**Hand-over after customer visit: gas showerhead plate for a 300 mm CVD chamber**

The customer builds plasma deposition chambers and needs a showerhead: a perforated plate that spreads process gas over one wafer and is the upper RF electrode. It comes off for cleaning or exchange. Volume is 200 a year; price aim is 2,500 euros each.

**Chamber interfaces (fixed)**
- It hangs under a flat, plain, liquid-cooled aluminium backplate. RF and heat pass through that joint.
- Backplate: one central 20 mm gas port; twelve solid M5 screws on a 330 mm circle, reaching 8 mm into our part, 4 kN each; two solid 4 mm h8 pins, 6 mm long, opposite each other on the same circle, midway between screws.
- Outlet face 25 mm below the backplate, about 10 mm above the wafer.
- Ceramic isolator bore 344 mm; keep 1 to 3 mm clear all round.

**Targets**
- Feed the whole wafer and slightly past its edge, flow per area even within 3%.
- Gas 1 to 10 standard litres a minute, chamber 1 to 13 mbar, at most 20 mbar lost through the product.
- RF 1,000 W at 13.56 MHz, no arcing.
- With 100 W of heat taken up evenly, middle at most 10 °C hotter than the rim.
- Outlet face flat within 0.1 mm.
- Under 4 kg, for one gloved person.
- Same angular position after every service, with the plate up to 30 °C hotter than the backplate.
- Every outlet can be seen and wiped from both ends.
- No trapped air anywhere.

**Environment**
20 to 150 °C, vacuum, silane, ammonia, nitrous oxide, fluorine cleaning plasma. No zinc or cadmium plating, paint or grease.

**Our shop**
We machine vacuum parts. Small drills go no deeper than ten diameters, and we have no vacuum brazing or welding.

## Design

**What the brief asks of the metal**

The product is a gas resistor, an electrode and a heat path at once. The gas arrives as one jet in the middle and must leave evenly over more than 300 mm. RF and heat share one bolted joint. The shop's ten-diameter drilling limit ties hole size to face thickness.

**Spreading one jet over a wafer**

1. *Two restrictors in series.* A blocker plate with few holes takes most of the pressure drop, and a face with many holes evens out the rest. The alternative is a single plate with finer holes. A 5 mm face with 0.5 mm holes could be drilled and would drop several millibar. But its middle would run 100 W / (4π × 167 W/mK × 0.005 m) = 9.5 °C above its edge before the holes and rim joint add their share, which leaves no margin on 10 °C. The port's jet would also strike open holes.

2. *Face: 9.5 mm thick, 3,288 straight holes of 1 mm.* The holes are 9.5 diameters deep, just inside the drill limit. At 5 litres a minute, 5 mbar and 150 °C each passes about 8 × 10⁻⁶ m³/s. With nitrogen's viscosity the drop is 128 × 2.3 × 10⁻⁵ × 0.0095 × 8 × 10⁻⁶ / (π × 0.001⁴) = about 71 Pa, or 0.7 mbar.

3. *Honeycomb pattern, 4.25 mm between neighbours, in a 313 mm field.* A full triangular grid at this spacing needs half as many holes again, about 4,900. The price aim decides for the honeycomb, since drilling time follows hole count. The 10 mm gap to the wafer is over two hole spacings, in which the jets can blend.

4. *Blocker: 324 holes of 0.8 mm through a 3 mm web.* Their open area is 163 mm², 6% of the face's 2,582 mm². I estimate a drop of about 4 mbar at 5 litres a minute, to be tested. They lie in 36 radial rows of nine, with radii chosen so that each hole feeds about the same area. The middle is shut for 69 mm, so the jet from the 20 mm port strikes metal and turns outward. It has 5 mm of height to spread in. Below the blocker, 7.5 mm of plenum gives the small jets about nine diameters to slow down.

**A cup that opens for wiping**

5. *One-piece cup with a removable blocker.* A joined-in blocker would hide the inlets, and the shop cannot braze or weld it. The cup's bore is 316 mm, wider than the hole field, so every inlet lies open once the blocker is out. Six M3 screws hold the blocker; two further ears are tapped M3 for jacking it out.

6. *Aluminium 6061-T6, bare, for both plates.* The face's middle runs 100 / (4π × 167 × 0.0095) = 5 °C above its edge. Stainless steel, at about 16 W/mK, would give over 50 °C and a mass near 10 kg. Anodising would insulate the RF joint. With one alloy, cup and blocker grow alike.

7. *Outside diameter 340 mm.* This leaves 2 mm to the isolator cold. Heating by 130 °C adds about 0.5 mm to the radius, so over 1.3 mm remains, even when the plate grows from one pin. A 5 mm radius at the outlet edge keeps the field from concentrating there.

**The joint that carries RF, heat and the seal**

8. *Metal to metal at the rim.* The flange land is about 90 cm² after pockets and holes. Twelve screws at 4 kN, less about 5 kN of estimated seal load, press it at 43,000 N / 9,000 mm² = about 5 MPa on average. It is lapped flat within 0.02 mm and has no RF gasket.

9. *The seal sits in the blocker.* Gas must not pass round the blocker, and the backplate has no groove. The cup's rim has no room for one: from the 316 mm bore to the edge of the M5 threads is only 4.5 mm, and the dovetail is about 5.5 mm wide near its floor. So the blocker has a raised rim with the groove. Its top stays 0.1 mm below the flange, which seats first.

10. *O-ring 304.39 × 3.53 mm.* The groove floor lies 2.75 mm from the backplate, so the squeeze is (3.53 − 2.75) / 3.53 = 22%. The groove's mouth, about 3.3 mm after its lips are rounded, keeps the ring in when the plate is turned over. The groove is about 80% full cold and an estimated 90% at 150 °C.

11. *The ledge takes the seal's load.* The blocker bears on a ring 1.75 mm wide: 5,000 N / 1,750 mm² = about 3 MPa on average. The seal's line lies 4 mm inside the ledge's edge, so the load also tilts the blocker's rim slightly; the squeeze that remains is to be tested.

12. *One round pin hole, one radial slot.* Over 330 mm the plate outgrows the backplate by 23.6 × 10⁻⁶ × 330 × 30 = 0.23 mm. The slot allows 1 mm either way and still keeps the plate from turning. The two pins are alike, so they alone would let the plate go on half a turn round. A mark in the outer wall beside the round pin hole shows which way it belongs. It is 0.4 mm deep, less than the edge's 0.5 mm chamfer, so the lapped land stays whole.

**Letting the air out**

13. *Vents in the plate.* The chamber's screws and pins are solid, so a slanted 1.5 mm hole joins each of their fourteen blind holes to the plenum, below its thread or pin. The blocker's own screws are bored through. The gap round each one's shank is shut by the head and the ledge and would empty only along the thread, so a groove 1.5 mm wide and 0.5 mm deep under each screwed ear leads from the hole to the pocket. A notch in each groove flank vents the space behind the O-ring. The space outside the ring vents through the tapped jacking holes into two reliefs across the ledge. Nothing breaks the outer wall.

**Making, at 200 a year**

- Faceplate: sawn disc, rough-turned, stress-relieved, finish-turned with rim and bore in one chucking. Seat, pockets, threads and the mark are milled from the open back. Gas holes are spotted and peck-drilled from the face. The vents slant 30° so that the spindle clears the opposite rim. Then it is deburred, lapped, polished and cleaned.
- Blocker: turned on both sides from 10 mm plate, drilled, ears milled, deburred and cleaned. The grooves under the ears cost one more milling step.
- Bought: six vented M3 × 8 button-head screws in nickel 200, which withstands fluorine; one perfluoroelastomer O-ring of standard size.

**Assembly**

1. Lay the clean faceplate flange up.
2. Lower the blocker onto the ledge, ears in their pockets.
3. Tighten the six screws crosswise. They engage 5 mm, and their heads end 3.35 mm below the flange.
4. Press the O-ring into its groove bit by bit.
5. Flow-test and bag. At the chamber, turn the plate's mark to its usual side, set the plate on the pins, tighten the M5 screws and leak-test.

**Check against the brief**

- Wafer covered with overlap: met, 313 mm field over a 300 mm wafer.
- Flow even within 3%: to be tested. The shut middle and the outermost ring of the face are fed sideways through the plenum. Hole size weighs more: H9 allows 0.825 mm in the blocker and 1.025 mm in the face. As (0.825 / 0.8)⁴ = 1.13 and 1.025⁴ = 1.10, a hole may pass 13% or 10% more. Both tolerances must be tightened before release.
- At most 20 mbar lost: to be tested. The estimate is about 5 mbar at 5 litres a minute; the worst case, 10 litres a minute at 1 mbar, has yet to be worked out.
- RF 1,000 W without arcing: to be tested. The joint relies on clean, flat, bare metal.
- Middle at most 10 °C hotter: 5 °C for a plain disc, about 6 °C estimated with holes and rim; to be confirmed by test.
- Outlet face flat within 0.1 mm: met as made, toleranced to 0.05 mm; to be tested hot, since friction at the bolted rim resists growth and can bow the face. If the land grips but can tilt, 0.11 mm of growth held back 20 mm from the face bows it by about 0.11 / 20 × 158 / 2 = 0.43 mm. The slip must be calculated first, and the rim made more yielding if the bow exceeds 0.1 mm.
- 25 mm to the outlet face: met, the faceplate is 25 mm high.
- Isolator gap 1 to 3 mm: met, 2 mm cold and over 1.3 mm hot, or 1.2 mm with the diameter 0.2 mm oversize.
- Backplate screws and pins: met. Threads are 10 mm deep for 8 mm of screw, and pin holes 8 mm for 6 mm of pin.
- Under 4 kg: met, 3.46 kg.
- Same angle after service, with 30 °C difference: growth met, 0.23 mm against 1 mm in the slot. The angle stays open, since it holds only if the mark is turned to the same side of the chamber at every service. If it is overlooked, the plate can still go on half a turn round, where the gas holes fall in the same places; pins of two sizes would be surer, but the backplate is fixed. The customer must be asked for a matching mark on the chamber, and whether the backplate's screw holes allow the 0.23 mm.
- Outlets seen and wiped from both ends: met with the blocker out.
- No trapped air: met. The blind holes, the seal groove and the gaps round the blocker screws' shanks all have open vents.
- 20 to 150 °C and process gases: materials chosen for them; service life to be tested. Fluorine slowly widens the holes and leaves a skin that sheds particles, so the plate remains a wear part.
- No zinc or cadmium plating, paint or grease: met, with bare aluminium plates and nickel screws.
- 2,500 euros: not costed. The honeycomb, straight gas holes and bare metal serve it; the large perfluoroelastomer ring is costly. Drilling time and ring price have to be costed.

Two trade-offs remain. The plenum is closed to the chamber only by the lapped joint. The pressure across it is below 1 mbar at 5 litres a minute and 5 mbar, but about 3 mbar at 10 litres and 1 mbar. The leak stays open until it is calculated for a 0.02 mm gap, the land's flatness. The pockets leave 2.5 mm of outer wall, and the pin slot 2 mm.

design.py (build123d, millimetres) builds the pieces and their assembly, and ends with product, the parts list, where each made piece names the folder of its shop programs. Its other words: order: each copy with the way it comes from, and how far; stands: false if it is held, hung or bolted down; mounted: what a wall, door or bench holds; part_of: the larger machine; yearly: how many are made in a year; spec: the ratings, loads, sizes and flows of such a product; tolerances: datums, sizes and fits that matter, by piece.

FILE: design.py
from math import cos, hypot, radians, sin, sqrt, tan

from build123d import *


# Faceplate, an open cup: z = 0 is the flange face, a lapped land that passes RF and heat to the chamber's backplate
BODY_D = 340
HEIGHT = 25
EDGE_R = 5
EDGE_BREAK = 0.5
FACE_T = 9.5
CEILING = HEIGHT - FACE_T
PLENUM_D, PLENUM_R = 316, 1  # wider than the hole field, so that every inlet lies open to tools and sight
SEAT_D, SEAT_DEPTH = 320, 8  # recess and ledge that bear the blocker plate and its seal's load

# Gas holes, at the corners of a honeycomb
HOLE_D = 1
HOLE_PITCH = 4.25
ROW_PITCH = HOLE_PITCH * sin(radians(60))
FIELD_D = 313

# ISO M5 threads for the backplate's screws; an H7 hole and a radial slot for its two ISO 2338 h8 pins
MOUNT_PCD, MOUNT_N = 330, 12
MOUNT_D, MOUNT_PITCH, MOUNT_DEPTH = 5, 0.8, 10
PIN_N, PIN_ANGLE = 2, 15
PIN_D, PIN_DEPTH, PIN_DRILL_D = 4, 8, 3.8
SLOT_L, SLOT_ANGLE = 6, PIN_ANGLE + 180  # lets the plate grow 1 mm against the backplate
DRILL_DEPTH = 16  # of every blind hole, from the flange face

# The pins are alike, so a mark in the outer wall shows the round hole's side; shallower than the edge break, it spares the land
MARK_CUTTER_D, MARK_DEPTH, MARK_L = 4, 0.4, 8

# A slanted vent from the plenum wall to the foot of each mounting thread and pin hole
VENT_D, VENT_Z, VENT_SLANT = 1.5, 11, 30
VENT_L = (MOUNT_PCD - PLENUM_D) / 2 / cos(radians(VENT_SLANT))
VENT_SPOT_D, VENT_SPOT_DEPTH = 2.5, 1

# Blocker plate: a perforated web with a raised rim that seals on the backplate; z = 0 is the rim's top
RIM_GAP = 0.1  # under the flange face, which seats first
BLOCKER_D, BLOCKER_T, BLOCKER_H = 319.5, 3, SEAT_DEPTH - RIM_GAP
RIM_ID, RIM_OD, RIM_H, RIM_R = 298, 317, BLOCKER_H - BLOCKER_T, 0.4
BLOCKER_HOLE_D = 0.8
BLOCKER_ROWS, BLOCKER_ROW_HOLES = 36, 9

# Dovetail groove in that rim, which keeps an AS568-278 O-ring in, either way up
RING_ID, RING_CORD = 304.39, 3.53
GROOVE_D = RING_ID + RING_CORD
GROOVE_DEPTH = 2.65  # 22% squeeze when the flange seats
GROOVE_MOUTH = 3
GROOVE_FLANK = 30  # filled 80% cold, 90% at 150 C
GROOVE_ROOT_R, GROOVE_LIP_R = 0.4, 0.2

# One notch through each flank lets out the air behind the O-ring; both stop short of the sealing floor
NOTCH_W, NOTCH_L, NOTCH_DEPTH = 2, 5, 2.25
NOTCHES = ((30, 1), (210, -1))  # angle, and outward or inward

# The blocker's ears lie in pockets of the cup's wall: six are screwed down, two are tapped for jacking it out
EAR_PCD, EAR_W, EAR_ROOT_R = 326, 8, 2.5
POCKET_W, POCKET_ANGLE = 9, 45
JACK_N, JACK_ANGLE = 2, 90
RELIEF_W, RELIEF_DEPTH = 6, 1  # across the ledge under each jacking ear: vents the room outside the O-ring
EAR_VENT_W, EAR_VENT_DEPTH = 1.5, 0.5  # under each screwed ear, from hole to edge: vents the gap round the shank

# Vented ISO 7380 M3 screws of nickel, outside the seal and out of the gas stream
SCREW_N = 6
SCREW_D, SCREW_PITCH, SCREW_L, SCREW_VENT_D = 3, 0.5, 8, 0.8
SCREW_CLEAR_D, SCREW_DEPTH = 3.4, SEAT_DEPTH + 6
HEAD_D, HEAD_H, HEAD_RIM, HEAD_TOP_D = 5.7, 1.65, 0.25, 2.5
SOCKET_AF, SOCKET_DEPTH = 2, 1.1


def polar(d, angle, z):
    return [d / 2 * cos(radians(angle)), d / 2 * sin(radians(angle)), z]


def gas_holes():
    """A triangular grid less every third point, centred on the axis: 3288 holes."""
    n = int(FIELD_D / HOLE_PITCH)
    grid = [(i * HOLE_PITCH / 2, j * ROW_PITCH) for i in range(-n, n + 1) for j in range(-n, n + 1)
            if i % 3 and (i + j) % 2 == 0]
    return [at for at in grid if hypot(*at) <= FIELD_D / 2]


def vent_mouths():
    """A plane at each vent's mouth, its normal pointing out of the hole."""
    places = [*PolarLocations(PLENUM_D / 2, MOUNT_N), *PolarLocations(PLENUM_D / 2, PIN_N, PIN_ANGLE)]
    return [Plane(place * Pos(0, 0, VENT_Z) * Rot(0, -90 - VENT_SLANT, 0)) for place in places]


def blocker_radii():
    """One radial row of blocker holes: each feeds the same area, and the middle stays shut."""
    return [round(RIM_ID / 2 * sqrt((k + 0.5) / BLOCKER_ROW_HOLES)) for k in range(BLOCKER_ROW_HOLES)]


def corners(section, d, z, n=1):
    """The n corners of a half section that lie nearest to diameter d at height z."""
    return section.vertices().sort_by_distance((d / 2, z))[:n]


def eared_disc(d, ear_w, turn=0):
    """Outline of the blocker plate, or of its seat."""
    with BuildSketch() as disc:
        Circle(d / 2)
        for count, angle in ((SCREW_N, 0), (JACK_N, JACK_ANGLE)):
            with PolarLocations((EAR_PCD - ear_w) / 2, count, turn + angle):
                SlotCenterToCenter(ear_w, ear_w)
        flanks = disc.edges().filter_by(GeomType.LINE)
        fillet([flank.vertices().sort_by_distance((0, 0))[0] for flank in flanks], EAR_ROOT_R)
    return disc.sketch


def faceplate_section():
    """Half section of the turned cup, as (radius, height)."""
    with BuildSketch() as section:
        Rectangle(BODY_D / 2, HEIGHT, align=Align.MIN)
        Rectangle(PLENUM_D / 2, CEILING, align=Align.MIN, mode=Mode.SUBTRACT)
        fillet(corners(section, BODY_D, HEIGHT), EDGE_R)
        fillet(corners(section, PLENUM_D, CEILING), PLENUM_R)
        chamfer(corners(section, BODY_D, 0), EDGE_BREAK)
    return section.sketch


def blocker_section():
    """Half section of the turned blocker, before its ears are cut out."""
    groove_root = GROOVE_MOUTH + 2 * GROOVE_DEPTH * tan(radians(GROOVE_FLANK))
    with BuildSketch() as section:
        with Locations((0, RIM_H)):
            Rectangle(BODY_D / 2, BLOCKER_T, align=Align.MIN)
        with Locations((RIM_ID / 2, 0)):
            Rectangle((RIM_OD - RIM_ID) / 2, RIM_H, align=Align.MIN)
        with Locations((GROOVE_D / 2, GROOVE_DEPTH / 2)):
            Trapezoid(groove_root, GROOVE_DEPTH, 90 - GROOVE_FLANK, rotation=180, mode=Mode.SUBTRACT)
        fillet(corners(section, GROOVE_D, GROOVE_DEPTH, 2), GROOVE_ROOT_R)
        fillet(corners(section, GROOVE_D, 0, 2), GROOVE_LIP_R)
        for d in (RIM_ID, RIM_OD):
            fillet(corners(section, d, RIM_H), RIM_R)
            chamfer(corners(section, d, 0), EDGE_BREAK)
    return section.sketch


def make_faceplate():
    section, seat, mouths = faceplate_section(), eared_disc(SEAT_D, POCKET_W, POCKET_ANGLE), vent_mouths()
    with BuildPart() as faceplate:
        with BuildSketch(Plane.XZ):
            add(section)
        revolve(axis=Axis.Z)
        # Seat, reliefs and threads for the blocker plate
        extrude(seat, SEAT_DEPTH, mode=Mode.SUBTRACT)
        with BuildSketch(Plane.XY.offset(SEAT_DEPTH)):
            with PolarLocations((EAR_PCD - POCKET_W) / 2, JACK_N, POCKET_ANGLE + JACK_ANGLE):
                SlotCenterToCenter(POCKET_W, RELIEF_W)
        extrude(amount=RELIEF_DEPTH, mode=Mode.SUBTRACT)
        with PolarLocations(EAR_PCD / 2, SCREW_N, POCKET_ANGLE):
            Hole(SCREW_D / 2, SCREW_DEPTH)
            Hole((SCREW_D - SCREW_PITCH) / 2, DRILL_DEPTH)
        # Mounting threads, pin hole and slot, and their vents
        with PolarLocations(MOUNT_PCD / 2, MOUNT_N):
            Hole(MOUNT_D / 2, MOUNT_DEPTH)
            Hole((MOUNT_D - MOUNT_PITCH) / 2, DRILL_DEPTH)
        with PolarLocations(MOUNT_PCD / 2, PIN_N, PIN_ANGLE):
            Hole(PIN_DRILL_D / 2, DRILL_DEPTH)
        with BuildSketch():
            with PolarLocations(MOUNT_PCD / 2, 1, PIN_ANGLE):
                Circle(PIN_D / 2)
            with PolarLocations(MOUNT_PCD / 2, 1, SLOT_ANGLE):
                SlotOverall(SLOT_L, PIN_D)
        extrude(amount=PIN_DEPTH, mode=Mode.SUBTRACT)
        with Locations(*mouths):
            CounterBoreHole(VENT_D / 2, VENT_SPOT_D / 2, VENT_SPOT_DEPTH, VENT_L)
        # Mark beside the round pin hole
        with BuildSketch():
            with PolarLocations((BODY_D + MARK_CUTTER_D) / 2 - MARK_DEPTH, 1, PIN_ANGLE):
                Circle(MARK_CUTTER_D / 2)
        extrude(amount=MARK_L, mode=Mode.SUBTRACT)
        # Gas holes
        with Locations(*[(x, y, HEIGHT) for x, y in gas_holes()]):
            Hole(HOLE_D / 2, FACE_T)
    return faceplate.part


def make_blocker_plate():
    section, outline = blocker_section(), eared_disc(BLOCKER_D, EAR_W)
    with BuildPart() as blocker:
        with BuildSketch(Plane.XZ):
            add(section)
        revolve(axis=Axis.Z)
        extrude(outline, BLOCKER_H, mode=Mode.INTERSECT)
        with BuildSketch():
            for angle, way in NOTCHES:
                with PolarLocations(GROOVE_D / 2 + way * (NOTCH_W + NOTCH_L) / 2, 1, angle):
                    SlotCenterToCenter(NOTCH_L, NOTCH_W)
        extrude(amount=NOTCH_DEPTH, mode=Mode.SUBTRACT)
        with PolarLocations(EAR_PCD / 2, SCREW_N):
            Hole(SCREW_CLEAR_D / 2, BLOCKER_H)
        with BuildSketch(Plane.XY.offset(BLOCKER_H)):
            with PolarLocations((EAR_PCD + EAR_W) / 2, SCREW_N):
                Rectangle(EAR_W, EAR_VENT_W)
        extrude(amount=-EAR_VENT_DEPTH, mode=Mode.SUBTRACT)
        with PolarLocations(EAR_PCD / 2, JACK_N, JACK_ANGLE):
            Hole(SCREW_D / 2, BLOCKER_H)
        for radius in blocker_radii():
            with PolarLocations(radius, BLOCKER_ROWS):
                Hole(BLOCKER_HOLE_D / 2, BLOCKER_H)
    return blocker.part


def make_blocker_screw():
    with BuildPart() as screw:
        with BuildSketch(Plane.XZ):
            with BuildLine():
                outline = Polyline((HEAD_TOP_D / 2, HEAD_H), (0, HEAD_H), (0, -SCREW_L), (SCREW_D / 2, -SCREW_L),
                                   (SCREW_D / 2, 0), (HEAD_D / 2, 0), (HEAD_D / 2, HEAD_RIM))
                RadiusArc(outline @ 0, outline @ 1, SCREW_D)
            make_face()
        revolve(axis=Axis.Z)
        with BuildSketch(Plane.XY.offset(HEAD_H)):
            RegularPolygon(SOCKET_AF / 2, 6, major_radius=False)
        extrude(amount=-SOCKET_DEPTH, mode=Mode.SUBTRACT)
        Hole(SCREW_VENT_D / 2)
    return screw.part


def make_o_ring():
    with BuildPart() as ring:
        Torus(GROOVE_D / 2, RING_CORD / 2)
    return ring.part


# Off the chamber the O-ring stands proud of the flange by its squeeze
BLOCKER_Z = RING_CORD - GROOVE_DEPTH
FLANGE_Z = BLOCKER_Z - RIM_GAP
BLOCKER_PLACE = Location((0, 0, BLOCKER_Z), (0, 0, POCKET_ANGLE))

if __name__ == "__main__":
    screw = make_blocker_screw()
    screw_places = [BLOCKER_PLACE * place * Pos(0, 0, RIM_H) * Rot(180, 0, 0) for place in PolarLocations(EAR_PCD / 2, SCREW_N)]
    assembly = Compound(children=[
        Location((0, 0, FLANGE_Z)) * make_faceplate(),  # Faceplate-1
        BLOCKER_PLACE * make_blocker_plate(),  # Blocker plate-1
        *[place * screw for place in screw_places],  # Blocker screw
        Location((0, 0, RING_CORD / 2)) * make_o_ring(),  # O-ring-1
    ])

SCREW_ANGLES = range(0, 360, 360 // SCREW_N)
SCREWS = [f"Blocker screw-{k + 1}" for k in range(SCREW_N)]
COPIES = ["Faceplate-1", "Blocker plate-1", "O-ring-1", *SCREWS]
product = {
    "name": "CVD showerhead plate, 300 mm",
    "yearly": 200,
    "part_of": "plasma CVD chamber",
    "stands": False,
    "mounted": ["Faceplate-1"],  # in use it hangs from the chamber's backplate, outlets down
    "pieces": {
        "Faceplate": {"folder": "faceplate", "material": "aluminium 6061-T6", "finish": "aluminium"},
        "Blocker plate": {"folder": "blocker_plate", "material": "aluminium 6061-T6", "finish": "aluminium"},
        "Blocker screw": {"bought": f"ISO7380 M{SCREW_D}x{SCREW_L} vented", "material": "nickel alloy 200", "finish": "nickel"},
        "O-ring": {"bought": f"ORING {RING_ID}x{RING_CORD}", "material": "rubber FFKM", "finish": "black rubber"},
    },
    "order": [  # on the bench it is built flange up
        {"put": ["Faceplate-1"]},
        {"put": ["Blocker plate-1"], "from": [0, 0, -1], "travel": 20},
        {"put": SCREWS, "from": [0, 0, -1], "travel": 20},
        {"put": ["O-ring-1"], "from": [0, 0, -1], "travel": 20},  # pressed in bit by bit past the groove's lips
    ],
    "tolerances": {
        "Faceplate": {
            "general": "ISO 2768-fH",
            "datums": [polar(MOUNT_PCD, PIN_ANGLE / 2, 0), [0, BODY_D / 2, HEIGHT / 2]],
            "features": [
                {"at": polar(MOUNT_PCD, PIN_ANGLE / 2, 0), "place": 0.01, "ra": 0.4},  # RF contact, flat within 0.02
                {"at": [0, 0, HEIGHT], "place": 0.025, "ra": 0.4},
                {"at": [0, (SEAT_D + PLENUM_D) / 4, SEAT_DEPTH], "place": 0.03},
                {"at": [0, SEAT_D / 2, SEAT_DEPTH / 2], "size": "H9"},
                {"at": [-HOLE_PITCH, 0, HEIGHT - FACE_T / 2], "size": "H9"},
                {"at": polar(MOUNT_PCD, PIN_ANGLE, PIN_DEPTH / 2), "size": "H7", "position": 0.05},
                {"at": polar(MOUNT_PCD + SLOT_L, SLOT_ANGLE, PIN_DEPTH / 2), "size": "H8", "position": 0.05},  # across the slot
                *[{"at": polar(EAR_PCD, POCKET_ANGLE + angle, SEAT_DEPTH + SCREW_D), "position": 0.1} for angle in SCREW_ANGLES],
            ],
        },
        "Blocker plate": {
            "general": "ISO 2768-fH",
            "datums": [[0, 0, BLOCKER_H]],
            "features": [
                {"at": [0, GROOVE_D / 2, GROOVE_DEPTH], "place": 0.03, "ra": 0.8},
                {"at": [0, GROOVE_D / 2 - GROOVE_MOUTH, 0], "place": 0.04},
                {"at": polar(BLOCKER_D, 180 / SCREW_N, BLOCKER_H - BLOCKER_T / 2), "size": "h9"},
                {"at": [blocker_radii()[0], 0, BLOCKER_H - BLOCKER_T / 2], "size": "H9"},
                *[{"at": polar(EAR_PCD, angle, BLOCKER_H - BLOCKER_T / 2), "position": 0.1} for angle in SCREW_ANGLES],
            ],
        },
    },
    "spec": {
        "size": [BODY_D, BODY_D, FLANGE_Z + HEIGHT],
        "grams": 3460,
        "wafer": 300,
        "mates": [["Faceplate-1", f"PCD {MOUNT_PCD}", [0, 0, FLANGE_Z], [0, 0, -1]], ["Faceplate-1", f"M{MOUNT_D}"]],
        "vacuum": COPIES,
        "wetted": COPIES,
        "meets": ["SiH4", "NH3", "N2O", "NF3 plasma"],
        "mbar": 5,  # in the chamber
        "bar": 0.02,  # the most across the two plates; the whole stands in vacuum and is no wall against air
        "bake_c": 150,
        "range_c": [20, 150],
        "celsius": [20, 150],
        "watts": 1000,  # RF passed from the flange face to the plasma, not used up in the plate
        "flows": [{"of": "process gas", "bar": 0.02, "bore": BLOCKER_HOLE_D,  # one of many parallel paths
                   "in": polar(2 * blocker_radii()[0], POCKET_ANGLE, BLOCKER_Z + RIM_H + BLOCKER_HOLE_D),
                   "out": [-HOLE_PITCH, 0, FLANGE_Z + HEIGHT - HOLE_D]}],
    },
}
